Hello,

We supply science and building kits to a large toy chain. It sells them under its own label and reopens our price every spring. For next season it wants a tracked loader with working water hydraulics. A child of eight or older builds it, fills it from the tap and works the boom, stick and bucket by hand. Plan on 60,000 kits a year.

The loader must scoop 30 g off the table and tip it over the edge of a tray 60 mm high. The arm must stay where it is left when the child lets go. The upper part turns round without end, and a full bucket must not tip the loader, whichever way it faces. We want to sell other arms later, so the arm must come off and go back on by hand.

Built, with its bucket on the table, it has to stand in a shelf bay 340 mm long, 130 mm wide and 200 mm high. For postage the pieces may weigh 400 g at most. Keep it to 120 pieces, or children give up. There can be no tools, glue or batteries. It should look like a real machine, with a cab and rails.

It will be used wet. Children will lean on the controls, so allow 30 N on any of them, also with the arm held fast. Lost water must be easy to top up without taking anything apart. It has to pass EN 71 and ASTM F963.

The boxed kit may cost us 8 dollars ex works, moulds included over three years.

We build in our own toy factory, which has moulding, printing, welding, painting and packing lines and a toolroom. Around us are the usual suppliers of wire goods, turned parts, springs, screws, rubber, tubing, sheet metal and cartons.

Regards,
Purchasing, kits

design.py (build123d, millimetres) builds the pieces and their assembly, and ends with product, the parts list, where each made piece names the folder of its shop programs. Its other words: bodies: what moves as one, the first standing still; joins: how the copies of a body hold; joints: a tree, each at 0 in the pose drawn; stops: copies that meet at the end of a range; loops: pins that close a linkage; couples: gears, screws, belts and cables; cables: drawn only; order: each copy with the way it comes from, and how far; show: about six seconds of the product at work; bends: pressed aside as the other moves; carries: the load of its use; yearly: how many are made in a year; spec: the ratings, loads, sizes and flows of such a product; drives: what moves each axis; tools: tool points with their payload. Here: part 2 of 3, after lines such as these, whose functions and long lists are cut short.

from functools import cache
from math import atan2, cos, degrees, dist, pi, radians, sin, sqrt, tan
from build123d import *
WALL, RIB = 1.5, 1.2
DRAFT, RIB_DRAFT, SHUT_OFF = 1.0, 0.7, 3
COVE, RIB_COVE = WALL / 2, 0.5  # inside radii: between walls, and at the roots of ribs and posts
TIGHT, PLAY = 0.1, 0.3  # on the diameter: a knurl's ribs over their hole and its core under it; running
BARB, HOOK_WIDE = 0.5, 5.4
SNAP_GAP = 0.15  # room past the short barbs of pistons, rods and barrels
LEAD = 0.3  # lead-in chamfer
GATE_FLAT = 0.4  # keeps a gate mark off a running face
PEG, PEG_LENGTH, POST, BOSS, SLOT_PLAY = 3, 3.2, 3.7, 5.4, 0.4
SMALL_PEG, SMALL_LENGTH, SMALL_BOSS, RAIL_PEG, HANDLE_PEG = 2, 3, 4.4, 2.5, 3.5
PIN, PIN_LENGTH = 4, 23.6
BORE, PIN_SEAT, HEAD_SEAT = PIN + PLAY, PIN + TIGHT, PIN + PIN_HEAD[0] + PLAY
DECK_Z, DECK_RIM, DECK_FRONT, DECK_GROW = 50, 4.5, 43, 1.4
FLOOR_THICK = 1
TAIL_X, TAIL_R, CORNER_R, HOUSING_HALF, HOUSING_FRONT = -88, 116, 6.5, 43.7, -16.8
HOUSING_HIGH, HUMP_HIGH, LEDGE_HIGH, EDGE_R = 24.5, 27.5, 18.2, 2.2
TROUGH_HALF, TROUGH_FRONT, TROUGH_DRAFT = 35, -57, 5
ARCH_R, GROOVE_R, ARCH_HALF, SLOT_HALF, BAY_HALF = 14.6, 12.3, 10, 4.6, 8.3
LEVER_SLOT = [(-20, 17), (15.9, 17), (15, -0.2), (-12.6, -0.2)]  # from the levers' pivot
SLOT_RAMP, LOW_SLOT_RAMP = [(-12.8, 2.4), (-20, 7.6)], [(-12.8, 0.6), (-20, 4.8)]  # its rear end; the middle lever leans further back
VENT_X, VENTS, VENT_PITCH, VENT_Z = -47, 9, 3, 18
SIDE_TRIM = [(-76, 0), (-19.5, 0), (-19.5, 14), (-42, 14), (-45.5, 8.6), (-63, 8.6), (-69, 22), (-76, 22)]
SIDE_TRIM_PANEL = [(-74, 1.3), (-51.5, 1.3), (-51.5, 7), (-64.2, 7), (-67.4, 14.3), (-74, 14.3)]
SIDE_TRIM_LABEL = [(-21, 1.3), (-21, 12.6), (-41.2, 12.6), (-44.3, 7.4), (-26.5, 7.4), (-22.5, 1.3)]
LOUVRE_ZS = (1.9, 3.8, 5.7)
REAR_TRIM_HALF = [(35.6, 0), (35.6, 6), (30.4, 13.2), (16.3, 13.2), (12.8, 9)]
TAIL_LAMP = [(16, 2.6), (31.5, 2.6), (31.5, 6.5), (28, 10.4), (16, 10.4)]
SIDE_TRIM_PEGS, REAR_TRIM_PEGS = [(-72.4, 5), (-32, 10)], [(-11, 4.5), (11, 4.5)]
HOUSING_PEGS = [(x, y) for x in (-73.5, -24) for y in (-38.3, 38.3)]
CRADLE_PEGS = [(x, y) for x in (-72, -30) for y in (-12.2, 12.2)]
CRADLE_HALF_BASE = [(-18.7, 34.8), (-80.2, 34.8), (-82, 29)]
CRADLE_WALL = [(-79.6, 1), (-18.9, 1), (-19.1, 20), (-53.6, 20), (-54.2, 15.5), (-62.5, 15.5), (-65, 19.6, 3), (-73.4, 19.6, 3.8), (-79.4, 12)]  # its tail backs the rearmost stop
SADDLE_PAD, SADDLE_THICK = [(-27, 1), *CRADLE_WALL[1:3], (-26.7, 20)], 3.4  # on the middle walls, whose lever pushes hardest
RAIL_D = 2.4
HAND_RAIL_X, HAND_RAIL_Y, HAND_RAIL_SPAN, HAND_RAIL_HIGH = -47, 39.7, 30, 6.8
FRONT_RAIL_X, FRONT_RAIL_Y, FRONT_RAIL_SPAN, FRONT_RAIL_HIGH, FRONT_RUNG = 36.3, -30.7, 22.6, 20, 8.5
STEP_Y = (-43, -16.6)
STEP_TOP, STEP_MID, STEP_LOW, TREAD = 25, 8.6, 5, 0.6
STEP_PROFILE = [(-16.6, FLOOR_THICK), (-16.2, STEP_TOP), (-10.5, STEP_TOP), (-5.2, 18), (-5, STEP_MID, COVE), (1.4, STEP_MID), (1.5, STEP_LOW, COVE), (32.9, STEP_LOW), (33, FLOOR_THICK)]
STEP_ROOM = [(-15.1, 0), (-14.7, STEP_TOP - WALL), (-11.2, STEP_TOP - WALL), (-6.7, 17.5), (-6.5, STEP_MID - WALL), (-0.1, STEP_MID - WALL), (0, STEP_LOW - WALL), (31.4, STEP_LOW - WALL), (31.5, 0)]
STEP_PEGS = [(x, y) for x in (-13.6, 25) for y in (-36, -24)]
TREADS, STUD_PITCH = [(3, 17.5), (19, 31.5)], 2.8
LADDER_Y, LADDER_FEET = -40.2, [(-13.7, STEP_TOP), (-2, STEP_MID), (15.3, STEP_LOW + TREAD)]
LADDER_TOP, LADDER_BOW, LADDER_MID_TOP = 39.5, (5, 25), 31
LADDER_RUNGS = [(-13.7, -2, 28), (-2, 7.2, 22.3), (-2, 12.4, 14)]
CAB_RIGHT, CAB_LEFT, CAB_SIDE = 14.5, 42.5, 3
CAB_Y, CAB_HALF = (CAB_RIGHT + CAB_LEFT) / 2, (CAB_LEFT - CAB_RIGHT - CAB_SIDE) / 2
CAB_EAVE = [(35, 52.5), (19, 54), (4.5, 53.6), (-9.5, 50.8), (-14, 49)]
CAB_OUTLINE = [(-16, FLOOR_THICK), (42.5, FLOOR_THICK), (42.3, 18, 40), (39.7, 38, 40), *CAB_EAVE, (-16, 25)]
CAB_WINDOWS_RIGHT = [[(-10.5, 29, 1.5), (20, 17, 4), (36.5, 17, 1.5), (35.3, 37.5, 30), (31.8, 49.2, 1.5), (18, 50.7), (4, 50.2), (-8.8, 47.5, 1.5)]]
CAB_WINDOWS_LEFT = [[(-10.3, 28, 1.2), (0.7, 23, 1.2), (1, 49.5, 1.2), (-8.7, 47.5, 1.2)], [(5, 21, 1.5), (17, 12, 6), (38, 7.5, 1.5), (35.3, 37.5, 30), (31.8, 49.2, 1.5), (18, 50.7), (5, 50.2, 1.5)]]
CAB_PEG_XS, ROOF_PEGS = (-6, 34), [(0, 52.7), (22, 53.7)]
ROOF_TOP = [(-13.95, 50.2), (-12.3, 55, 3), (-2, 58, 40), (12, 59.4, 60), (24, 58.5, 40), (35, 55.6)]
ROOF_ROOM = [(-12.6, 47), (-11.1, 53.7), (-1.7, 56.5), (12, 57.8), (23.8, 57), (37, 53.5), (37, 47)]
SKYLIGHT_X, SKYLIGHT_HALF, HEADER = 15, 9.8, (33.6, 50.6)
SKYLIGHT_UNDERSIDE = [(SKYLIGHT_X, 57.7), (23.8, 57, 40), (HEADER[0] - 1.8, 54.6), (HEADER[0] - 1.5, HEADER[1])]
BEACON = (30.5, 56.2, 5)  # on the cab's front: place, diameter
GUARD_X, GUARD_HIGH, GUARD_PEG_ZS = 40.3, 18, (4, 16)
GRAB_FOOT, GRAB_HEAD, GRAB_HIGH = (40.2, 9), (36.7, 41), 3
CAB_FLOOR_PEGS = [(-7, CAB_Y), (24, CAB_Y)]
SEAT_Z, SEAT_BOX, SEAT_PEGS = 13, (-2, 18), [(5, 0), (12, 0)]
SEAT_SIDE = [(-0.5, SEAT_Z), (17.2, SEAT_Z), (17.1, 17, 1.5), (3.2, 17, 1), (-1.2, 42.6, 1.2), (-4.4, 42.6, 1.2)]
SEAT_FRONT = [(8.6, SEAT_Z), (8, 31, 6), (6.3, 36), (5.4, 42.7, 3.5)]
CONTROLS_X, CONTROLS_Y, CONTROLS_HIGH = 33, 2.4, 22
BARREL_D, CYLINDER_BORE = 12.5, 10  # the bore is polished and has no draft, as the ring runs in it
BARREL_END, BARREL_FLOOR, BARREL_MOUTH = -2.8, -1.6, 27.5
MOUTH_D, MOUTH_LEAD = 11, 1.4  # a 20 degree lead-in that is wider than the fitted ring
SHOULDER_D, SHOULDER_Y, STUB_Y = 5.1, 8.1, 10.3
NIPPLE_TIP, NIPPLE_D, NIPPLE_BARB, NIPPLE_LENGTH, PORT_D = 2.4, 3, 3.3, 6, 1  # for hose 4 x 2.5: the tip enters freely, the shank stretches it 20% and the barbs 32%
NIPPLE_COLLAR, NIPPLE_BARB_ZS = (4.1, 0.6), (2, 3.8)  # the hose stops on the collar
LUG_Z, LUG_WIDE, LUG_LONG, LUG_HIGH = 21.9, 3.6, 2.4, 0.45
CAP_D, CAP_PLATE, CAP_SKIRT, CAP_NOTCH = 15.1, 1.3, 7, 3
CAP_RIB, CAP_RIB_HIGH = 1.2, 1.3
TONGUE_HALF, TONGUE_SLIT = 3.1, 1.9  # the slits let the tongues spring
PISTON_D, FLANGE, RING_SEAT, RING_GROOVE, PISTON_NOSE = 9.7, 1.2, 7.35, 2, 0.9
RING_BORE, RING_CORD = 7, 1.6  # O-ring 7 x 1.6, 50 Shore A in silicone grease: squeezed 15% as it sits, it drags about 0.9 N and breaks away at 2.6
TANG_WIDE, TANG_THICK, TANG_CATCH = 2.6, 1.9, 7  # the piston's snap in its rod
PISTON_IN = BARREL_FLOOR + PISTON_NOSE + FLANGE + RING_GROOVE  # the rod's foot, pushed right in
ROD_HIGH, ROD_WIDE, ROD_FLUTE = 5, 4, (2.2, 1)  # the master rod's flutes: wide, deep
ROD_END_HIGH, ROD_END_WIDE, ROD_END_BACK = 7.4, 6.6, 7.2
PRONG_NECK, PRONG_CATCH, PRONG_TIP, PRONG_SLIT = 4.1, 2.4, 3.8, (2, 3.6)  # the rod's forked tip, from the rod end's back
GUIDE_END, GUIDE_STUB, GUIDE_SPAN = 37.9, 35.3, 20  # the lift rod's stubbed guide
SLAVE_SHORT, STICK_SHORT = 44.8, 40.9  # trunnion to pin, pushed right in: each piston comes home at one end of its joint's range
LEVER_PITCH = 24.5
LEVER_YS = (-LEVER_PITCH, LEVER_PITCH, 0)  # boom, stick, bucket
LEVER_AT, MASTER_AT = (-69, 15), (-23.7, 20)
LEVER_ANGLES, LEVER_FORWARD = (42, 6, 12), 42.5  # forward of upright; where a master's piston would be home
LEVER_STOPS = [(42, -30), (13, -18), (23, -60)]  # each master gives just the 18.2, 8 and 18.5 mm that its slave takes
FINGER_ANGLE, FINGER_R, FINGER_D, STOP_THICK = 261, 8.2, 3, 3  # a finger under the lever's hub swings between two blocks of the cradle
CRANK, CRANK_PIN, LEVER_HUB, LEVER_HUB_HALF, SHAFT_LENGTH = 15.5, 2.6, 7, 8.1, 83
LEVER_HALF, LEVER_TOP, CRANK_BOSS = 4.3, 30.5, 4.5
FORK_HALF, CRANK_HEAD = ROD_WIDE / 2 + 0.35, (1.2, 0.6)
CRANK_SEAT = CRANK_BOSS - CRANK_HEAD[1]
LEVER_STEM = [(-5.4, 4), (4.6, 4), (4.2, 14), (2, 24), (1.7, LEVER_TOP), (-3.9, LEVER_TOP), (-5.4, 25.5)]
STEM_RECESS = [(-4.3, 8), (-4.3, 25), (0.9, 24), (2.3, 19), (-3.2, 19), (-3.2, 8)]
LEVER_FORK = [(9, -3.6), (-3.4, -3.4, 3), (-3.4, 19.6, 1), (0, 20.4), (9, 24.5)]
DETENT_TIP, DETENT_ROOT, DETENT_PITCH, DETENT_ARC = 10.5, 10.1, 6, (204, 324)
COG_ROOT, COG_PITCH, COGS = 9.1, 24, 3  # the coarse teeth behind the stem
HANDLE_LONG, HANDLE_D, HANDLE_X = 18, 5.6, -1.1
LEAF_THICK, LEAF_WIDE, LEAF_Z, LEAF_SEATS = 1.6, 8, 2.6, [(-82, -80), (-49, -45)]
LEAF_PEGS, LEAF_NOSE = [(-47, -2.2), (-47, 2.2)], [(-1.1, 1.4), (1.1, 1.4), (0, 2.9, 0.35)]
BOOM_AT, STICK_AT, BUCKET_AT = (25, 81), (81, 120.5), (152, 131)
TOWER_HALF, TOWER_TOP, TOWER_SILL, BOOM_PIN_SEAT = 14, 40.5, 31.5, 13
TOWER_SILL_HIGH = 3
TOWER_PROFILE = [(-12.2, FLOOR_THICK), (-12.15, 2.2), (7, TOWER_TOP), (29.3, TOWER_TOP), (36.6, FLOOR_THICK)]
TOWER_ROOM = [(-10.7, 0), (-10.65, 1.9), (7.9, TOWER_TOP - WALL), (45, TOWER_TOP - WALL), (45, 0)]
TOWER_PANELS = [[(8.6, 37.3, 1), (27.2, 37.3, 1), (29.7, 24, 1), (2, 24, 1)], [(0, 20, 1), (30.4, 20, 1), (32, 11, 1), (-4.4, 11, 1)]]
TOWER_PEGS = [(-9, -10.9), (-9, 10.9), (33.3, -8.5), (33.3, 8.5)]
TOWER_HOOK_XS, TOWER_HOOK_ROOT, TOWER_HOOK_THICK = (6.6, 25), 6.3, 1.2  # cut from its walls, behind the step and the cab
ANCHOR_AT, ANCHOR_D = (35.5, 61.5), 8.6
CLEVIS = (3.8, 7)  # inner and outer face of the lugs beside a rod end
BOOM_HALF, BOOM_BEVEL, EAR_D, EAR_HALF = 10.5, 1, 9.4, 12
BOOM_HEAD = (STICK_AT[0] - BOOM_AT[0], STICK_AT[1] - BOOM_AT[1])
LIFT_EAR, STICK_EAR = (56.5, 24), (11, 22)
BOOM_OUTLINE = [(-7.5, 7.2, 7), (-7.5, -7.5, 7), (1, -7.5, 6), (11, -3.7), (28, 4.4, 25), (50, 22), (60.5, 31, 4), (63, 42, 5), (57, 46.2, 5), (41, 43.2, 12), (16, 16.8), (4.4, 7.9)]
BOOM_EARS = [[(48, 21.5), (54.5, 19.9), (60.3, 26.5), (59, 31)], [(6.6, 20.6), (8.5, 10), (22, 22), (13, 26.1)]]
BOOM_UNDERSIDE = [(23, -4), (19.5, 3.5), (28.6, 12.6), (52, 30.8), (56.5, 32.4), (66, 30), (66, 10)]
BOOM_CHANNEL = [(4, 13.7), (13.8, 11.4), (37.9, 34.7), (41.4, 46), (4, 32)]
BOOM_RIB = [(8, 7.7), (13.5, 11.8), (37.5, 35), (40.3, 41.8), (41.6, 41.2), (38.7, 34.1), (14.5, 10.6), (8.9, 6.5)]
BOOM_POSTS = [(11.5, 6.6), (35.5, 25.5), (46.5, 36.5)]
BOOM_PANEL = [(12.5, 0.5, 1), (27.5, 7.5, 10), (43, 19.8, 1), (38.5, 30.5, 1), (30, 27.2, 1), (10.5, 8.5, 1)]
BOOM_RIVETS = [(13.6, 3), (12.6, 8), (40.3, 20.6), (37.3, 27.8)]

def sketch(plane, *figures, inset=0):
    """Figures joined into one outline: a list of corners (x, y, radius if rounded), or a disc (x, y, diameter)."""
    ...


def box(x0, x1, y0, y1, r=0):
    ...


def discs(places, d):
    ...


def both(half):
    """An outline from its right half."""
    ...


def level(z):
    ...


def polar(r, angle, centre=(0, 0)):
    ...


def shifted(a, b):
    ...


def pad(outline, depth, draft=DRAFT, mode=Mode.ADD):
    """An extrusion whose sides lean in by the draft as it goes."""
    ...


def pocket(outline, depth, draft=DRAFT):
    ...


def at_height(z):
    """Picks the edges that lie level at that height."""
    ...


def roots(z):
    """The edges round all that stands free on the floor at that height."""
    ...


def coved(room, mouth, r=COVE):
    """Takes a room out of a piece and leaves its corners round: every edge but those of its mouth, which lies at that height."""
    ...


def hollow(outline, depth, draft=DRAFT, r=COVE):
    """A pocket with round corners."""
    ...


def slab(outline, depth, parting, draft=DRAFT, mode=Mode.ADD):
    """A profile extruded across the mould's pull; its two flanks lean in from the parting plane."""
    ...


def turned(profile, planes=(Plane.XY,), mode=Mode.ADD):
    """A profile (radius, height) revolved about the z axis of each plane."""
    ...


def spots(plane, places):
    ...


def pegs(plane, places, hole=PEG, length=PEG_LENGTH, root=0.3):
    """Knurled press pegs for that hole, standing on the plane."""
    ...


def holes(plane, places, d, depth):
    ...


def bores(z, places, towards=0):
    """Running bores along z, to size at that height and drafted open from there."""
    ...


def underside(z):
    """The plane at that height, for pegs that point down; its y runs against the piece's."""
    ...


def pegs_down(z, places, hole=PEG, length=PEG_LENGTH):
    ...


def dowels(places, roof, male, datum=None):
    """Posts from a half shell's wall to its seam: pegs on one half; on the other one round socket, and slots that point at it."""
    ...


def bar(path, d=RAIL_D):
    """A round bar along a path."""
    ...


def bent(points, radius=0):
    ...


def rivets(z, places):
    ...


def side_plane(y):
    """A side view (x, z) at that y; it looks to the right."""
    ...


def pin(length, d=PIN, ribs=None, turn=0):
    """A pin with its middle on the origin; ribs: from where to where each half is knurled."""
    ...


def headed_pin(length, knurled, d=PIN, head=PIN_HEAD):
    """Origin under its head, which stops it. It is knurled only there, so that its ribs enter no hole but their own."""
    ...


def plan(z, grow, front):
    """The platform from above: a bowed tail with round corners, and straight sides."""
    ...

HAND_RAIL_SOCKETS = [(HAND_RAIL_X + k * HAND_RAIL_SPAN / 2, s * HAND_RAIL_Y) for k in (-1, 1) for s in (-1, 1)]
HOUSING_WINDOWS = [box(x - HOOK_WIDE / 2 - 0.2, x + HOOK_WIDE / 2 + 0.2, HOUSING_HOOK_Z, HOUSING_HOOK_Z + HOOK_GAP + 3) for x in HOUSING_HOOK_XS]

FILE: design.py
def housing_form(wall):
    """The housing's outside, or with a wall the room in it: a box with two corner humps and three arches."""
    top, hump, ledge, half = HOUSING_HIGH - wall, HUMP_HIGH - wall, LEDGE_HIGH - wall, TROUGH_HALF + wall
    outline = plan(0, -wall, HOUSING_FRONT - wall)
    with BuildPart() as form:
        pad(outline, HUMP_HIGH + 1)
        pocket(sketch(side_plane(50), [(-95, hump - 10), (-78, hump - 0.4, 12 - wall), (-68.5 - wall / 2, hump, 5 - wall), (-64.5 - wall / 2, top, 3 + wall), (0, top), (0, 40), (-95, 40)]), 100, 0)
        crown = [f for f in faces() if f.normal_at().Z > 0.3]
        fillet([e for f in crown for e in f.edges() if sum(e in g.edges() for g in crown) == 1 and e.center().X < HOUSING_FRONT - 2], EDGE_R - wall)
        pocket(sketch(level(ledge - EDGE_R - 1), box(-95, TROUGH_FRONT + wall, -half, half)), 20, -TROUGH_DRAFT)
        with BuildPart():
            pad(outline, ledge)
            fillet(edges().group_by(Axis.Z)[-1].filter_by(lambda e: e.center().X < HOUSING_FRONT - 2), EDGE_R - wall)
        with BuildPart():
            r, groove, flank, end = ARCH_R - wall, GROOVE_R - wall, ARCH_HALF - wall, TROUGH_HALF + 2.4 - wall / 2
            arches = [c for y in sorted(LEVER_YS) for c in ((groove, y - flank - 0.4), (r, y - flank, 1), (r, y + flank, 1), (groove, y + flank + 0.4))]
            turned([(0, -end - 2.6), (groove - 3.4, -end - 2.6), (groove, -end), *arches, (groove, end), (groove - 3.4, end + 2.6), (0, end + 2.6)], [Plane((LEVER_AT[0], 0, LEVER_AT[1]), x_dir=(0, 0, -1), z_dir=(0, 1, 0))])
            split(bisect_by=level(LEVER_AT[1]))
            pad(plan(0, -wall - 0.02, HOUSING_FRONT), 40, mode=Mode.INTERSECT)
    return form.part


def housing_openings():
    """Three lever slots, and a bay for a master cylinder ahead of each. The bays lean as shut-offs, and have their size at the trunnions."""
    low = LEDGE_HIGH - WALL - 0.5
    lean = (MASTER_AT[1] - low) * tan(radians(SHUT_OFF))
    with BuildPart() as openings:
        for y in LEVER_YS:
            slab(sketch(side_plane(y + SLOT_HALF), [shifted(corner, LEVER_AT) for corner in LEVER_SLOT + (SLOT_RAMP if y else LOW_SLOT_RAMP)]), 2 * SLOT_HALF, level(LEVER_AT[1]), -RIB_DRAFT)
        pad(sketch(level(low), *[box(TROUGH_FRONT + 2.2, HOUSING_FRONT - WALL - 0.6, y - BAY_HALF, y + BAY_HALF) for y in LEVER_YS], inset=lean), 15, -SHUT_OFF)
    return openings.part


def make_housing():
    ceiling = HOUSING_HIGH - WALL
    (lever_x, lever_z), (master_x, master_z) = LEVER_AT, MASTER_AT
    with BuildPart() as housing:
        add(housing_form(0))
        add(housing_form(WALL), mode=Mode.SUBTRACT)
        # cheeks that line the lever slots, and cheeks that hold the master trunnions down in their saddles
        with BuildPart():
            pad(sketch(level(lever_z), *[box(lever_x - ARCH_R + 1, lever_x + ARCH_R, y + s * (SLOT_HALF - 0.5), y + s * (SLOT_HALF + WALL + 0.2)) for y in LEVER_YS for s in (-1, 1)]), ARCH_R, -RIB_DRAFT)
            pad(sketch(side_plane(40), (*LEVER_AT, 2 * ARCH_R - WALL), box(TROUGH_FRONT + 1, TROUGH_FRONT + 4, lever_z, ceiling)), 80, 0, Mode.INTERSECT)
        pad(sketch(level(ceiling + 0.1), *[box(master_x - 5, HOUSING_FRONT - 1, y + s * (BAY_HALF - 0.5), y + s * (BAY_HALF + WALL)) for y in LEVER_YS for s in (-1, 1)]), master_z - ceiling - 0.1, 0)
        pocket(sketch(side_plane(36), (*LEVER_AT, LEVER_HUB + 1), (*MASTER_AT, BORE)), 72, 0)
        add(housing_openings(), mode=Mode.SUBTRACT)
        channels = [box(-52, -20, y - 2.3, y + 2.3, 0.8) for y in (-LEVER_PITCH / 2, LEVER_PITCH / 2)] + [box(x0, x1, s * 34.6, s * 37.4, 0.8) for s in (-1, 1) for x0, x1 in ((-58, -54), (-52.5, -28))]
        pocket(sketch(level(HOUSING_HIGH), *channels), -0.5, 0)
        # posts to the deck, windows for its hooks, sockets for the rails and trims, vents
        for x, y in HOUSING_PEGS:
            pad(sketch(level(0), (x, y, POST - 0.2)), (HUMP_HIGH if x < TROUGH_FRONT else HOUSING_HIGH) - 1, -RIB_DRAFT)
        pegs_down(0, HOUSING_PEGS)
        pad(sketch(level(ceiling + 0.2), *[box(x - 2.2, x + 2.2, y - 2.6, y + 2.6) for x, y in HAND_RAIL_SOCKETS]), -2.2, 0)
        holes(level(HOUSING_HIGH + 1), HAND_RAIL_SOCKETS, RAIL_PEG, -5)
        for s in (-1, 1):
            holes(side_plane(s * HOUSING_HALF), SIDE_TRIM_PEGS, SMALL_PEG, s * 2.2)
            pocket(sketch(side_plane(s * HOUSING_HALF), *HOUSING_WINDOWS), s * 2.2, 0)
            pocket(sketch(side_plane(s * HOUSING_HALF), *[box(x - 0.7, x + 0.7, VENT_Z - 2.8, VENT_Z + 2.8, 0.6) for x in [VENT_X + k * VENT_PITCH for k in range(VENTS)]]), s * 0.75, 0)
        holes(Plane.YZ.offset(TAIL_X), REAR_TRIM_PEGS, SMALL_PEG, 3)
    return housing.part


@cache
def make_side_trim_right():
    """Seen from the side, on the platform's middle plane; its back lies on the housing's drafted wall."""
    face, lean = HOUSING_HALF + 1.2, Plane((0, 0, HOUSING_HALF), z_dir=(0, sin(radians(DRAFT)), cos(radians(DRAFT))))
    with BuildPart() as trim:
        pad(sketch(level(face), SIDE_TRIM), -2, 0)
        split(bisect_by=lean)
        chamfer([e for e in edges().group_by(Axis.Z)[-1] if e.center().Y > 1], 0.6)
        pocket(sketch(level(face), SIDE_TRIM_PANEL, SIDE_TRIM_LABEL, *[box(-50, -25 - z * 0.7, z - 0.5, z + 0.5) for z in LOUVRE_ZS]), -0.25, 0)
        pegs(underside(HOUSING_HALF + 0.3), [(x, -z) for x, z in SIDE_TRIM_PEGS], SMALL_PEG, 2.6)
    return trim.part


def make_side_trim_left():
    with BuildPart() as trim:
        add(make_side_trim_right())
        mirror(about=Plane.YZ, mode=Mode.REPLACE)
    return trim.part


def make_rear_trim():
    tail = Plane.YZ.offset(TAIL_X - 3)
    with BuildPart() as trim:
        pad(sketch(tail, both(REAR_TRIM_HALF)), 11, 0)
        pad(plan(-1, 1.3, 0), 16, mode=Mode.INTERSECT)
        chamfer([e for e in edges() if e.center().Z > 1 and e.center().X < TAIL_X + 6], 0.6)
        pad(plan(0, 0, 0), 16, mode=Mode.SUBTRACT)
        with BuildPart(mode=Mode.SUBTRACT):
            pad(sketch(tail, TAIL_LAMP, [(-y, z) for y, z in TAIL_LAMP]), 11, 0)
            pad(plan(0, 1, 0), 16, mode=Mode.SUBTRACT)
        pegs(Plane.YZ.offset(TAIL_X + 0.3), REAR_TRIM_PEGS, SMALL_PEG, 2.7)
    return trim.part


def make_cradle():
    """Six walls, each from the levers' shaft to a master's trunnion, so that the crank's force stays in one piece."""
    half = CRADLE_HALF_BASE[0][1]
    with BuildPart() as cradle:
        base = [*CRADLE_HALF_BASE, *[(x, -y) for x, y in reversed(CRADLE_HALF_BASE)]]
        pad(sketch(level(0), base, inset=-2 * WALL), WALL, 0)
        for y in LEVER_YS:
            for s in (-1, 1):
                slab(sketch(side_plane(y + s * (BAY_HALF + 0.75) + 0.9), CRADLE_WALL), 1.8, level(1), RIB_DRAFT)
        for s in (-1, 1):
            slab(sketch(side_plane(s * (BAY_HALF - 0.15 + SADDLE_THICK / 2) + SADDLE_THICK / 2), SADDLE_PAD), SADDLE_THICK, level(1), RIB_DRAFT)
        pocket(sketch(side_plane(half), (*LEVER_AT, PIN_SEAT), (*MASTER_AT, BORE)), 2 * half, 0)
        # the levers' stops: a block on each wall, where the finger stands at each end
        for y, ends in zip(LEVER_YS, LEVER_STOPS):
            for angle, way in zip(ends, (-1, 1)):
                x, z = polar(FINGER_R, FINGER_ANGLE - angle, LEVER_AT)
                face = x + way * (FINGER_D / 2 - (z - 1) * sin(radians(RIB_DRAFT)))
                pad(sketch(level(1), *[box(face, face + way * STOP_THICK, y + s * (LEVER_HALF + 0.5), y + s * (BAY_HALF + 0.5)) for s in (-1, 1)]), z + 0.2, RIB_DRAFT)
        fillet(roots(WALL), COVE)
        pad(sketch(level(0), base), 2 * MASTER_AT[1], 0, Mode.INTERSECT)
        pad(sketch(level(1), *[box(*seat, y - LEAF_WIDE / 2 - 0.4, y + LEAF_WIDE / 2 + 0.4) for seat in LEAF_SEATS for y in LEVER_YS]), LEAF_Z - 1, 0)
        holes(level(0), [(x, y + k) for x, k in LEAF_PEGS for y in LEVER_YS], SMALL_PEG + 0.2, LEAF_Z)
        pegs_down(0, CRADLE_PEGS)
    return cradle.part


def make_detent_leaf():
    """Origin under the levers' shaft. It bridges two seats, and the lever holds it down on them. Its nose is drawn 0.5 into
    the teeth: 0.2 takes up the shaft's play, 0.3 is its preload. A tooth holds about 0.1 N m, or 3 N at the handle."""
    (rear, _), (_, front) = LEAF_SEATS
    with BuildPart() as leaf:
        pad(sketch(level(0), box(rear + 0.1 - LEVER_AT[0], front - LEVER_AT[0], -LEAF_WIDE / 2, LEAF_WIDE / 2)), LEAF_THICK, 0)
        pad(sketch(side_plane(LEAF_WIDE / 2), LEAF_NOSE), LEAF_WIDE, 0)
        pad(sketch(level(0), *discs([(x - LEVER_AT[0], y) for x, y in LEAF_PEGS], SMALL_PEG)), 0.4 - LEAF_Z, 2)
    return leaf.part


def make_lever_shaft():
    """It lies in the cradle's walls, shut in between the housing's sides."""
    with BuildPart() as shaft:
        pin(SHAFT_LENGTH)
    return shaft.part


def lever_fork():
    """The opening in the lever's front that takes the master rod."""
    with BuildPart() as fork:
        slab(sketch(level(-FORK_HALF), LEVER_FORK), 2 * FORK_HALF, Plane((5, 0, 0), z_dir=(-1, 0, 0)), RIB_DRAFT)
    return fork.part


def make_lever():
    """Seen from the side, upright, origin on its pivot."""
    first, last = DETENT_ARC
    teeth = [polar(r, a + k * DETENT_PITCH) for a in range(first, last, DETENT_PITCH) for r, k in ((DETENT_ROOT, 0), (DETENT_TIP, 0.4), (DETENT_TIP, 0.6))]
    cogs = [polar(r, first + (k - n) * COG_PITCH) for n in range(COGS, 0, -1) for r, k in ((COG_ROOT, 0), (DETENT_TIP, 0.1), (DETENT_TIP, 0.55), (COG_ROOT, 0.65))]
    with BuildPart() as lever:
        pad(sketch(level(0), LEVER_STEM, (0, 0, 12), [(0, 0), *cogs, *teeth, polar(DETENT_ROOT, last)], box(-8.2, -5, 5.5, 9.3)), LEVER_HALF, RIB_DRAFT)
        pocket(sketch(level(LEVER_HALF), STEM_RECESS), -0.25, 0)
        with BuildSketch(level(LEVER_HALF), mode=Mode.PRIVATE) as web:
            SlotArc(CenterArc((0, 0), 6.4, 152, 150, mode=Mode.PRIVATE), 2.8)
        pocket(web.sketch, -3)
        pocket(sketch(Plane.YZ.offset(-10), [(25.5, LEVER_HALF), (LEVER_TOP + 0.1, LEVER_HALF - 1), (LEVER_TOP + 0.1, LEVER_HALF + 1)]), 20, 0)
        pad(sketch(level(LEVER_HALF), box(-2.8, 2.8, CRANK - 2.6, CRANK + 2.6, 0.6)), CRANK_BOSS - LEVER_HALF, 0)
        with BuildSketch(level(0), mode=Mode.PRIVATE) as finger:
            SlotCenterPoint(polar(FINGER_R / 2, FINGER_ANGLE), polar(FINGER_R, FINGER_ANGLE), FINGER_D + 0.1)
        pad(finger.sketch, LEVER_HUB_HALF - 0.3, RIB_DRAFT)
        pad(sketch(level(0), (0, 0, LEVER_HUB)), LEVER_HUB_HALF, RIB_DRAFT)
        bores(0, [(0, 0)], LEVER_HUB_HALF)
        mirror(about=Plane.XY)
        add(lever_fork(), mode=Mode.SUBTRACT)
        holes(level(-5), [(0, CRANK)], CRANK_PIN + TIGHT, 10)
        holes(level(-CRANK_SEAT), [(0, CRANK)], CRANK_PIN + CRANK_HEAD[0] + PLAY, -1)
        holes(side_plane(LEVER_TOP), [(HANDLE_X, 0)], HANDLE_PEG, 8)
    return lever.part


def make_crank_pin():
    with BuildPart() as part:
        headed_pin(CRANK_SEAT + CRANK_BOSS, CRANK_SEAT - FORK_HALF, CRANK_PIN, CRANK_HEAD)
    return part.part


def make_handle():
    """Origin where it sits on the lever."""
    r = HANDLE_D / 2
    with BuildPart() as handle:
        pad(sketch(side_plane(HANDLE_LONG / 2), both([(r - 0.3, 0, 1.8), (r, r), (r - 0.3, 2 * r, 2.2)])), HANDLE_LONG, 0)
        fillet([e for f in faces().filter_by(Axis.Y) for e in f.edges()], 1.4)
        for s in (-1, 1):
            turned([(0, -0.2), (0.8, -0.2), (1.1, 0.1), (0, 0.1)], [Plane((0, s * HANDLE_LONG / 2, r), z_dir=(0, s, 0))], Mode.SUBTRACT)
        pocket(sketch(level(0), *[box(-1.1, 1.1, s * 2.6, s * (HANDLE_LONG / 2 - 1.7), 0.6) for s in (-1, 1)]), HANDLE_D - 1.7)
        pegs_down(0, [(0, 0)], HANDLE_PEG, 7)
    return handle.part


def rail(span, high, hole=RAIL_PEG, length=SMALL_LENGTH, corner=2.4):
    """A hoop in the XY plane, standing on y = 0, with a collar and a peg at each foot."""
    bar(bent([(-span / 2, 0), (-span / 2, high), (span / 2, high), (span / 2, 0)], corner))
    feet([(-span / 2, 0), (span / 2, 0)], hole, length)


def feet(places, hole, length):
    planes = [Plane((x, y, 0), z_dir=(0, -1, 0)) for x, y in places]
    turned([(0, -0.9), (1.3, -0.9), (hole / 2 + 0.6, 0), (0, 0)], planes)
    for plane in planes:
        pegs(plane, [(0, 0)], hole, length)


def make_hand_rail():
    with BuildPart() as part:
        rail(HAND_RAIL_SPAN, HAND_RAIL_HIGH)
    return part.part


def make_front_rail():
    with BuildPart() as part:
        rail(FRONT_RAIL_SPAN, FRONT_RAIL_HIGH, RAIL_PEG, PEG_LENGTH + FLOOR_THICK, 3)
        bar(bent([(-FRONT_RAIL_SPAN / 2, FRONT_RUNG), (FRONT_RAIL_SPAN / 2, FRONT_RUNG)]), RAIL_D - 0.3)
    return part.part


def make_grab_rail():
    span = dist(GRAB_FOOT, GRAB_HEAD)
    with BuildPart() as part:
        rail(span, GRAB_HIGH, SMALL_PEG, CAB_SIDE - 0.2, 1.6)
        pad(sketch(level(-0.7), box(span / 2 - 9, span / 2 - 3, GRAB_HIGH, GRAB_HIGH + 4.5, 0.8)), 1.4, 0)  # mirror
    return part.part


def make_ladder():
    rear, middle, front = LADDER_FEET
    with BuildPart() as ladder:
        with BuildLine() as hoop:
            Line(rear, (rear[0], LADDER_TOP))
            ThreePointArc((rear[0], LADDER_TOP), LADDER_BOW, (front[0], front[1] + 1))
            fillet(vertices().sort_by(Axis.Y)[-1], 1.6)
        bar(hoop.wire())
        bar(bent([front, (front[0], front[1] + 1.8)]), RAIL_D + 0.3)
        bar(bent([middle, (middle[0], LADDER_MID_TOP)]), RAIL_D - 0.2)
        for x0, x1, y in LADDER_RUNGS:
            bar(bent([(x0, y), (x1, y)]), RAIL_D - 0.5)
        feet(LADDER_FEET, SMALL_PEG, SMALL_LENGTH - 0.5)
    return ladder.part


def make_step():
    right, left = STEP_Y
    with BuildPart() as step:
        slab(sketch(side_plane(left), STEP_PROFILE), left - right, level(FLOOR_THICK))
        with BuildPart(mode=Mode.PRIVATE) as room:
            slab(sketch(side_plane(left - WALL), STEP_ROOM), left - right - 2 * WALL, level(FLOOR_THICK))
        coved(room.part, 0)
        pad(sketch(level(STEP_LOW), *[box(x0, x1, right + 0.8, left - 1.5, 0.6) for x0, x1 in TREADS]), TREAD, 0)
        studs = [((x0 + x1) / 2 + i * STUD_PITCH, (right + left) / 2 + (j + i % 2 / 2) * STUD_PITCH) for x0, x1 in TREADS for i in (-1.5, -0.5, 0.5, 1.5) for j in range(-3, 4)]
        pad(sketch(level(STEP_LOW + TREAD), *discs(studs, 1)), 0.2, 0)
        for x, y in STEP_PEGS:
            pad(sketch(level(FLOOR_THICK), (x, y, POST)), (STEP_TOP if x < 0 else STEP_LOW) - 1 - FLOOR_THICK, -RIB_DRAFT)
        pad(sketch(level(FLOOR_THICK), *discs(STEP_PEGS, PEG + 0.35)), -FLOOR_THICK, SHUT_OFF)
        pegs_down(0, STEP_PEGS)
        for x, z in LADDER_FEET:
            holes(level(z), [(x, LADDER_Y)], SMALL_PEG, -SMALL_LENGTH)
    return step.part


# ---- Cab
def cab_side(windows, *sockets):
    pad(sketch(level(-CAB_SIDE / 2), CAB_OUTLINE), CAB_SIDE, 0)
    pocket(sketch(level(-CAB_SIDE / 2), *windows, *discs([HEADER, *[(GUARD_X, z) for z in GUARD_PEG_ZS], *sockets], SMALL_PEG)), CAB_SIDE, 0)
    for x in CAB_PEG_XS:
        pegs(Plane((x, FLOOR_THICK, 0), z_dir=(0, -1, 0)), [(0, 0)], SMALL_PEG, PEG_LENGTH + FLOOR_THICK)
    for x, y in ROOF_PEGS:
        pegs(Plane((x, y, 0), z_dir=(0, 1, 0)), [(0, 0)], SMALL_PEG, SMALL_LENGTH, 0.6)


def make_cab_side_right():
    with BuildPart() as side:
        cab_side(CAB_WINDOWS_RIGHT)
    return side.part


def make_cab_side_left():
    with BuildPart() as side:
        cab_side(CAB_WINDOWS_LEFT, GRAB_FOOT, GRAB_HEAD)
    return side.part


def roof_room():
    with BuildPart() as room:
        slab(sketch(side_plane(CAB_HALF - 0.3), ROOF_ROOM), 2 * CAB_HALF - 0.6, level(ROOF_ROOM[0][1]))
    return room.part


def make_cab_roof():
    half = CAB_HALF + CAB_SIDE + 0.5
    with BuildPart() as roof:
        slab(sketch(side_plane(half), [*CAB_EAVE, *ROOF_TOP]), 2 * half, level(CAB_EAVE[-1][1]))
        crown = [f for f in faces() if f.normal_at().Z > 0.1 and abs(f.normal_at().Y) < 0.1]
        chamfer([e for f in crown for e in f.edges() if abs(e.center().Y) > half - 1], 1)
        add(roof_room(), mode=Mode.SUBTRACT)
        pocket(sketch(level(50), box(SKYLIGHT_X, 45, -SKYLIGHT_HALF - 0.2, SKYLIGHT_HALF + 0.2, 2.5)), 12, -DRAFT)
        for x, z in ROOF_PEGS:
            holes(level(z - 1), [(x, y - CAB_Y) for y in (CAB_RIGHT, CAB_LEFT)], SMALL_PEG, SMALL_LENGTH + 1.1)
    return roof.part


def make_skylight():
    x, z = HEADER
    with BuildPart() as skylight:
        pad(sketch(side_plane(SKYLIGHT_HALF), [*SKYLIGHT_UNDERSIDE, (x + 1.6, z), (x + 1.4, 55.6, 1), (24, 58.5, 40), (SKYLIGHT_X, 59.2)]), 2 * SKYLIGHT_HALF, 0)
        pad(sketch(level(z), box(SKYLIGHT_X + 0.3, 45, -SKYLIGHT_HALF, SKYLIGHT_HALF, 2.5)), 12, mode=Mode.INTERSECT)
        beacon_x, beacon_z, beacon_d = BEACON
        turned([(0, 0), (beacon_d / 2, 0), (beacon_d / 2 - 0.2, 1.5, 0.8), (0, 1.7)], [Plane((beacon_x, 0, beacon_z))])
        pad(sketch(side_plane(CAB_HALF), box(x - 1.5, x + 1.6, z - 1.5, z + 1.5)), 2 * CAB_HALF, 0)
        for s in (-1, 1):
            pegs(Plane((x, s * CAB_HALF, z), z_dir=(0, s, 0)), [(0, 0)], SMALL_PEG, CAB_SIDE - 0.2)
    return skylight.part

def make_cab_guard():
    """Seen from the front."""
    inner = CAB_HALF - 2.2
    with BuildPart() as guard:
        pad(sketch(level(-1.3), box(-CAB_HALF, CAB_HALF, FLOOR_THICK + 0.2, GUARD_HIGH)), 2.6, 0)
        pocket(sketch(level(-1.3), box(-inner, inner, 13.2, GUARD_HIGH - 1.8, 1), box(-inner, inner, 3.4, 11.6, 1.2)), 2.6, 0)
        for s in (-1, 1):
            for z in GUARD_PEG_ZS:
                pegs(Plane((s * CAB_HALF, z, 0), z_dir=(s, 0, 0)), [(0, 0)], SMALL_PEG, CAB_SIDE - 0.2)
    return guard.part


def make_cab_floor():
    half, top = CAB_HALF - 0.2, FLOOR_THICK + WALL
    with BuildPart() as floor:
        plate = box(-15.5, GUARD_X - 1.6, -half, half)
        pad(sketch(level(FLOOR_THICK), plate, inset=-WALL), WALL, 0)
        pad(sketch(level(FLOOR_THICK), box(-15.4, -13.3, -half + 0.1, half - 0.1)), HOUSING_HIGH + 1 - FLOOR_THICK, RIB_DRAFT)  # rear wall
        pad(sketch(level(FLOOR_THICK), box(*SEAT_BOX, -half + 0.1, half - 0.1, 1)), SEAT_Z - FLOOR_THICK)
        fillet(roots(top), COVE)
        pad(sketch(level(FLOOR_THICK), plate), HOUSING_HIGH + 1, 0, Mode.INTERSECT)
        hollow(sketch(level(FLOOR_THICK), box(*SEAT_BOX, -half + 0.1, half - 0.1), inset=WALL), SEAT_Z - FLOOR_THICK - 2)
        pad(sketch(level(SEAT_Z), *[box(1, 17, s * 9.2, s * 11.8, 0.8) for s in (-1, 1)]), 6.5)  # arm rests
        pad(sketch(level(SEAT_Z + 6.5), *discs([(15, -10.5), (15, 10.5)], 1.7)), 5)  # joysticks
        pad(sketch(level(top), box(CONTROLS_X - 3, CONTROLS_X + 3, -5, 5, 1)), WALL, 0)
        holes(level(0), SEAT_PEGS, PEG, SEAT_Z)
        holes(level(0), [(CONTROLS_X, s * CONTROLS_Y) for s in (-1, 1)], SMALL_PEG, top + WALL)
        pegs_down(FLOOR_THICK, [(x, y - CAB_Y) for x, y in CAB_FLOOR_PEGS], PEG, PEG_LENGTH + FLOOR_THICK)
    return floor.part


def make_seat():
    with BuildPart() as seat:
        pad(sketch(side_plane(10), SEAT_SIDE), 20, 0)
        pad(sketch(Plane.YZ.offset(-10), both(SEAT_FRONT)), 30, 0, Mode.INTERSECT)
        pegs_down(SEAT_Z, SEAT_PEGS, PEG, 3)
    return seat.part


def make_travel_sticks():
    """Seen from the front, standing on y = 0: two sticks with their pedals."""
    with BuildPart() as sticks:
        pad(sketch(level(-1.1), both([(8, 0), (8, 6.5, 0.8), (4.6, 6.5, 0.8), (4.6, 2.2)])), 2.2, 0)
        for s in (-1, 1):
            turned([(0, 1), (0.85, 1), (0.85, CONTROLS_HIGH - 4), (1.4, CONTROLS_HIGH - 3), (1.4, CONTROLS_HIGH, 1), (0, CONTROLS_HIGH)], [Plane((s * CONTROLS_Y, 0, 0), z_dir=(0, 1, 0))])
            pegs(Plane((s * CONTROLS_Y, 0, 0), z_dir=(0, -1, 0)), [(0, 0)], SMALL_PEG, SMALL_LENGTH - 0.2)
    return sticks.part


# ---- Cylinders
def barrel(port):
    """Tube, trunnions, cap lugs and a hose nipple with two barbs that stands on the port's plane."""
    r = BARREL_D / 2
    turned([(0, BARREL_END), (1.2, BARREL_END), (r, BARREL_END + 0.2, 1.2), (r, BARREL_MOUTH), (0, BARREL_MOUTH)])
    stub = [(0, 0), (SHOULDER_D / 2 + 0.05, 0), (SHOULDER_D / 2 - 0.05, SHOULDER_Y), (PIN / 2, SHOULDER_Y), (PIN / 2 - 0.02, STUB_Y - LEAD), (PIN / 2 - LEAD, STUB_Y), (0, STUB_Y)]
    turned(stub, [Plane((0, 0, 0), z_dir=(0, s, 0)) for s in (-1, 1)])
    with BuildPart(mode=Mode.PRIVATE) as lugs:
        turned([(0, LUG_Z), (r + LUG_HIGH, LUG_Z), (r + LUG_HIGH, LUG_Z + 0.5), (r - 0.1, LUG_Z + LUG_LONG), (0, LUG_Z + LUG_LONG)])
        pad(sketch(level(0), box(-2 * r, 2 * r, -LUG_WIDE / 2, LUG_WIDE / 2)), BARREL_MOUTH, 0, Mode.INTERSECT)
    add(lugs.part)
    n, barb, (collar, high), (first, second) = NIPPLE_D / 2, NIPPLE_BARB / 2, NIPPLE_COLLAR, NIPPLE_BARB_ZS
    turned([(0, -1.2), (collar / 2 + 0.05, -1.2), (collar / 2, high), (n, high), (n, first), (barb, first), (n, second), (barb, second), (NIPPLE_TIP / 2, NIPPLE_LENGTH), (0, NIPPLE_LENGTH)], [port])
    b = CYLINDER_BORE / 2
    turned([(0, BARREL_FLOOR), (b, BARREL_FLOOR), (b, BARREL_MOUTH - MOUTH_LEAD), (MOUTH_D / 2, BARREL_MOUTH), (0, BARREL_MOUTH)], mode=Mode.SUBTRACT)
    holes(port.offset(NIPPLE_LENGTH), [(0, 0)], PORT_D, -NIPPLE_LENGTH - 1.6)


SIDE_PORT = Plane((BARREL_D / 2, 0, -0.4), z_dir=(1, 0, 0))
END_PORT = Plane((0, 0, BARREL_END), z_dir=(0, 0, -1))


def make_side_port_barrel():
    with BuildPart() as part:
        barrel(SIDE_PORT)
    return part.part


def make_end_port_barrel():
    with BuildPart() as part:
        barrel(END_PORT)
    return part.part


CAP_WINDOW = box(-LUG_WIDE / 2 - 0.2, LUG_WIDE / 2 + 0.2, LUG_Z - BARREL_MOUTH - SNAP_GAP, LUG_Z - BARREL_MOUTH + LUG_LONG + 0.1)
CAP_SLITS = [box(-9, 9, s * TONGUE_HALF, s * (TONGUE_HALF + TONGUE_SLIT)) for s in (-1, 1)]
CAP_NOTCHES = [box(-9, 9, s * (TONGUE_HALF + 0.5), s * 9) for s in (-1, 1)]


def rod_section(play):
    return box(-(ROD_HIGH + play) / 2, (ROD_HIGH + play) / 2, -(ROD_WIDE + play) / 2, (ROD_WIDE + play) / 2)


def cap_room():
    """The barrel's room in a cap, and the cuts that free its tongues."""
    with BuildPart() as room:
        pad(sketch(level(-CAP_SKIRT), (0, 0, BARREL_D + 0.25)), CAP_SKIRT, RIB_DRAFT)
        pad(sketch(level(-CAP_SKIRT), *CAP_NOTCHES), CAP_NOTCH, SHUT_OFF)
        pad(sketch(level(-CAP_SKIRT), *CAP_SLITS), CAP_SKIRT - 0.2, SHUT_OFF)
    return room.part


def cap_body():
    """Origin on the barrel's mouth. Two tongues with windows snap over the lugs."""
    pad(sketch(level(-CAP_SKIRT), (0, 0, CAP_D)), CAP_SKIRT + CAP_PLATE, RIB_DRAFT)
    chamfer(edges().group_by(Axis.Z)[-1], 0.5)
    add(cap_room(), mode=Mode.SUBTRACT)
    pocket(sketch(Plane.YZ.offset(-9), CAP_WINDOW), 18, 0)


def make_cap():
    rib = both([(CAP_D / 2 - 0.9, CAP_PLATE - 0.2), (CAP_D / 2 - 1, CAP_PLATE + 0.2), (ROD_HIGH / 2 + 0.8, CAP_PLATE + CAP_RIB_HIGH)])
    with BuildPart() as cap:
        cap_body()
        for plane in (Plane.XZ, Plane.YZ):
            pad(sketch(plane.offset(-CAP_RIB / 2), rib), CAP_RIB, 0)
        pocket(sketch(level(0), rod_section(PLAY)), CAP_PLATE + CAP_RIB_HIGH, 0)
    return cap.part


def guide_way():
    """The lift rod's way through its cap."""
    with BuildPart() as way:
        pad(sketch(level(GUIDE_END - BARREL_MOUTH), rod_section(PLAY)), BARREL_MOUTH - GUIDE_END, -0.55)
    return way.part


def make_lift_cap():
    """A cap with a stubbed guide for the lift rod; the rod end lands on the guide when the boom is down."""
    h, r, end = ROD_END_HIGH / 2 + 0.2, PIN / 2, GUIDE_END - BARREL_MOUTH
    with BuildPart() as cap:
        cap_body()
        turned([(0, CAP_PLATE - 0.5), (CAP_D / 2 - 0.7, CAP_PLATE - 0.5), (CAP_D / 2 - 0.7, CAP_PLATE), (0, CAP_PLATE + 0.4)])
        for s in (-1, 1):
            pad(sketch(Plane.YZ, box(-h + 0.4, h - 0.4, CAP_PLATE - 0.5, end)), s * h, RIB_DRAFT)
            turned([(0, 0), (r + 0.05, 0), (r - 0.1, GUIDE_SPAN / 2, 0.8), (0, GUIDE_SPAN / 2)], [Plane((0, 0, GUIDE_STUB - BARREL_MOUTH), z_dir=(0, s, 0))])
        add(guide_way(), mode=Mode.SUBTRACT)
    return cap.part


def make_piston():
    """Origin on the rod's foot. It is drawn from the mould along its axis, so the ring's seat has no seam; a barbed tang holds it in the rod."""
    face = -RING_GROOVE - FLANGE
    with BuildPart() as piston:
        turned([(0, face - PISTON_NOSE), (2.2, face - PISTON_NOSE), (2.6, face), (PISTON_D / 2 - LEAD, face), (PISTON_D / 2, face + LEAD), (PISTON_D / 2, -RING_GROOVE), (RING_SEAT / 2, -RING_GROOVE), (RING_SEAT / 2, 0), (0, 0)])
        split(bisect_by=Plane.YZ.offset(PISTON_D / 2 - GATE_FLAT), keep=Keep.BOTTOM)
        holes(level(face - PISTON_NOSE), [(0, 0)], 2.6, 2.2)
        t, catch = TANG_THICK / 2, TANG_CATCH + SNAP_GAP
        tang = [(-t, -0.3), (t, -0.3), (t, catch), (t + BARB + 0.05, catch), (t + BARB + 0.05, catch + 0.4), (t - 0.1, catch + 2), (0, catch + 2)]
        slab(sketch(Plane.YZ.offset(-TANG_WIDE / 2), tang), TANG_WIDE, level(0), RIB_DRAFT)
    return piston.part


def make_o_ring():
    with BuildPart() as ring:
        Torus((RING_SEAT + CYLINDER_BORE) / 4, RING_CORD / 2)
    return ring.part


def rod(tip):
    """Origin on its foot, whose flange closes the ring's groove and ends the stroke against the cap."""
    turned([(0, 0), (PISTON_D / 2, 0), (PISTON_D / 2, FLANGE - 0.1), (ROD_WIDE / 2, FLANGE), (0, FLANGE)])
    pad(sketch(side_plane(ROD_WIDE / 2), tip), ROD_WIDE, 0)
    wide, thick = TANG_WIDE / 2 + 0.1, TANG_THICK / 2 + 0.1
    pocket(sketch(level(0), box(-wide, wide, -thick, thick)), TANG_CATCH, 0.55)
    pocket(sketch(side_plane(ROD_WIDE / 2), box(-wide, wide, TANG_CATCH, TANG_CATCH + 2.4)), ROD_WIDE, 0)


def crank_pin_at(angle):
    return polar(CRANK, 90 - angle, LEVER_AT)


MASTER_SHORT = dist(MASTER_AT, crank_pin_at(LEVER_FORWARD))  # trunnion to crank pin, pushed right in


def make_master_rod():
    eye, h = MASTER_SHORT - PISTON_IN, ROD_HIGH / 2
    with BuildPart() as part:
        rod([(-h, 0.5), (h, 0.5), (h, eye + h, h - 0.1), (-h, eye + h, h - 0.1)])
        holes(side_plane(h), [(0, eye)], CRANK_PIN + PLAY, ROD_HIGH)
        wide, deep = ROD_FLUTE
        for s in (-1, 1):
            pocket(sketch(side_plane(s * ROD_WIDE / 2), box(-wide / 2, wide / 2, TANG_CATCH + 4, eye - 3.5, 0.8)), s * deep)
    return part.part


def forked_rod(short):
    """Its shoulders push the rod end, and the barbs of its forked tip pull it."""
    back, h, neck = short - PISTON_IN - ROD_END_BACK, ROD_HIGH / 2, PRONG_NECK / 2
    (slit, deep), catch, tip = PRONG_SLIT, back + PRONG_CATCH + SNAP_GAP, back + PRONG_TIP
    rod(both([(h, 0.5), (h, back), (neck, back), (neck, catch), (h, catch), (h, catch + 0.3), (neck - 0.15, tip), (slit / 2, tip), (slit / 2, back - deep, 0.8)]))


def make_slave_rod():
    with BuildPart() as part:
        forked_rod(SLAVE_SHORT)
    return part.part


def make_stick_rod():
    with BuildPart() as part:
        forked_rod(STICK_SHORT)
    return part.part


ROD_END_MOUTH = box(-PRONG_NECK / 2 - 0.05, PRONG_NECK / 2 + 0.05, -ROD_WIDE / 2 - 0.05, ROD_WIDE / 2 + 0.05)


def make_rod_end():
    """Origin on its pin, on which it turns. The rod's barbs catch in the window across it."""
    h = ROD_END_HIGH / 2
    with BuildPart() as end:
        pad(sketch(side_plane(0), [(-h, -ROD_END_BACK), (h, -ROD_END_BACK), (h, h, h - 0.2), (-h, h, h - 0.2)]), ROD_END_WIDE / 2, RIB_DRAFT)
        pocket(sketch(side_plane(0), box(-ROD_HIGH / 2 - 0.05, ROD_HIGH / 2 + 0.05, PRONG_CATCH - ROD_END_BACK, PRONG_TIP + 0.4 - ROD_END_BACK)), h, -RIB_DRAFT)
        mirror(about=Plane.XZ)
        holes(side_plane(h), [(0, 0)], BORE, 2 * h)
        pocket(sketch(level(-ROD_END_BACK), ROD_END_MOUTH), PRONG_CATCH, 0)
    return end.part


# ---- Arm
def make_tower():
    """In the platform's frame, on the arm's middle plane. Raised, the boom's back stops against its roof."""
    pivot, anchor = (BOOM_AT[0], BOOM_AT[1] - DECK_Z), (ANCHOR_AT[0], ANCHOR_AT[1] - DECK_Z)
    base, ceiling, r = level(FLOOR_THICK), TOWER_TOP - WALL, ANCHOR_D / 2
    with BuildPart() as tower:
        slab(sketch(side_plane(TOWER_HALF), TOWER_PROFILE), 2 * TOWER_HALF, base)
        chamfer([e for e in edges() if abs(e.center().Y) > 10 and e.center().Z > 1.2 and e.center().X < 25], 0.7)
        with BuildPart(mode=Mode.PRIVATE) as room:
            slab(sketch(side_plane(TOWER_HALF - 1.7), TOWER_ROOM), 2 * TOWER_HALF - 3.4, base, RIB_DRAFT)
        coved(room.part, 0)
        for s in (-1, 1):
            pad(sketch(level(ceiling + 0.2), box(pivot[0] - 4, pivot[0] + 4, s * (BOOM_HALF + 0.2), s * (TOWER_HALF - 1.3))), pivot[1] - 4 - ceiling, RIB_DRAFT)
            # cheeks for the lift cylinder's cross pin
            cheek = [(TOWER_SILL, FLOOR_THICK), (anchor[0] + r + 0.3, FLOOR_THICK), (anchor[0] + r, anchor[1] + r, r - 0.1), (TOWER_SILL + 0.2, anchor[1] + r, r - 0.6)]
            slab(sketch(side_plane(max(s * y for y in CLEVIS) + 0.1), cheek), CLEVIS[1] - CLEVIS[0] + 0.2, base, RIB_DRAFT)
            with BuildPart(mode=Mode.SUBTRACT):
                pad(sketch(side_plane(s * (TOWER_HALF + 1)), *TOWER_PANELS), s * 3, 0)
                slab(sketch(side_plane(TOWER_HALF - 0.35), TOWER_PROFILE), 2 * TOWER_HALF - 0.7, base, mode=Mode.SUBTRACT)
        # the sill that carries the cheeks, between two door posts
        pad(sketch(base, box(TOWER_SILL, anchor[0] + 2, 1 - TOWER_HALF, TOWER_HALF - 1)), TOWER_SILL_HIGH, 0)
        for s in (-1, 1):
            slab(sketch(side_plane(s * (TOWER_HALF - 1.8) + 1), [(TOWER_SILL, FLOOR_THICK), *TOWER_PROFILE[:2:-1]]), 2, base, RIB_DRAFT)
        with BuildPart():
            pad(sketch(base, *discs(TOWER_PEGS[:2], POST)), 12, -DRAFT)
            pad(sketch(side_plane(TOWER_HALF), TOWER_ROOM, inset=-0.5), 2 * TOWER_HALF, 0, Mode.INTERSECT)
        pad(sketch(base, *discs(TOWER_PEGS, PEG + 0.35)), -FLOOR_THICK, SHUT_OFF)
        pegs_down(0, TOWER_PEGS)
        # four hooks that catch under the deck; their barbs slope 45 degrees, so that a pull of about 40 N frees the arm
        face, back, catch = TOWER_HALF - 0.05, TOWER_HALF - 0.05 - TOWER_HOOK_THICK, -WALL
        arm = [(back, FLOOR_THICK), (face, FLOOR_THICK), (face, catch), (face + BARB, catch - BARB), (face + BARB, catch - BARB - 0.3), (face - 0.3, catch - 2.8), (back + 0.1, catch - 2.8)]
        relief = [(TOWER_HALF - 2, 0), (back, 0), (back - 0.1, TOWER_HOOK_ROOT), (TOWER_HALF - 2, TOWER_HOOK_ROOT + 0.5)]
        for x in TOWER_HOOK_XS:
            pocket(sketch(side_plane(TOWER_HALF), *[box(x + s * HOOK_WIDE / 2, x + s * (HOOK_WIDE / 2 + 1.1), 0, TOWER_HOOK_ROOT) for s in (-1, 1)]), 2 * TOWER_HALF, 0)
            pocket(sketch(Plane.YZ.offset(x - HOOK_WIDE / 2), relief, [(-y, z) for y, z in relief]), HOOK_WIDE, 0)
            pad(sketch(Plane.YZ.offset(x - HOOK_WIDE / 2), arm, [(-y, z) for y, z in arm]), HOOK_WIDE, 0)
        pocket(sketch(side_plane(TOWER_HALF), (*pivot, PIN_SEAT), (*anchor, PIN_SEAT)), 2 * TOWER_HALF, 0)
        # flat seats for the heads of both pins
        holes(side_plane(TOWER_HALF), [pivot], HEAD_SEAT, TOWER_HALF - BOOM_PIN_SEAT)
        holes(side_plane(TOWER_HALF), [anchor], HEAD_SEAT, TOWER_HALF - CLEVIS[1] + 0.1)
    return tower.part


def boom_half(male):
    """Origin on the boom's foot. The lift cylinder lies in its open underside, the stick cylinder in the channel on its back."""
    roof, ears = BOOM_HALF - WALL, [LIFT_EAR, STICK_EAR]
    pad(sketch(level(0), BOOM_OUTLINE), BOOM_HALF)
    chamfer(edges().group_by(Axis.Z)[-1], BOOM_BEVEL)
    pad(sketch(level(0), *BOOM_EARS, *discs(ears, EAR_D)), BOOM_HALF)
    hollow(sketch(level(0), BOOM_OUTLINE, inset=WALL), roof, r=RIB_COVE)
    pad(sketch(level(BAY_HALF), *discs(ears, 7)), 1, 0)
    pocket(sketch(level(0), BOOM_UNDERSIDE, BOOM_CHANNEL), BAY_HALF, SHUT_OFF)
    pad(sketch(level(roof + 0.2), BOOM_RIB, (0, 0, 7.4), (*BOOM_HEAD, 7.4)), -roof - 0.2, RIB_DRAFT)
    fillet(edges(Select.NEW).filter_by(at_height(roof)).sort_by(SortBy.LENGTH)[-1], RIB_COVE)
    dowels(BOOM_POSTS, roof, male)
    fillet([root for root in roots(roof) if root.arc_center.X < BOOM_HEAD[0] - 1], RIB_COVE)  # the head's boss stands against the wall's own radius
    turned([(0, 0), (EAR_D / 2 - 0.3, 0), (EAR_D / 2 - 0.3, EAR_HALF - BOOM_HALF - 0.4), (EAR_D / 2 - 0.7, EAR_HALF - BOOM_HALF), (0, EAR_HALF - BOOM_HALF)], spots(level(BOOM_HALF), ears))
    pocket(sketch(level(EAR_HALF), *[[polar(5, a, ear) for a in (39, 51, 219, 231)] for ear in ears]), -0.3, 0)
    bores(STUB_Y + GATE_FLAT, ears, BAY_HALF - 1)
    bores(BOOM_HALF, [(0, 0), BOOM_HEAD])
    pocket(sketch(level(BOOM_HALF), BOOM_PANEL), -0.3, 0)
    rivets(BOOM_HALF - 0.3, BOOM_RIVETS)


def make_boom_right():
    with BuildPart() as half:
        boom_half(male=True)
    return half.part


def make_boom_left():
    with BuildPart() as half:
        boom_half(male=False)
        mirror(about=Plane.XY, mode=Mode.REPLACE)
    return half.part
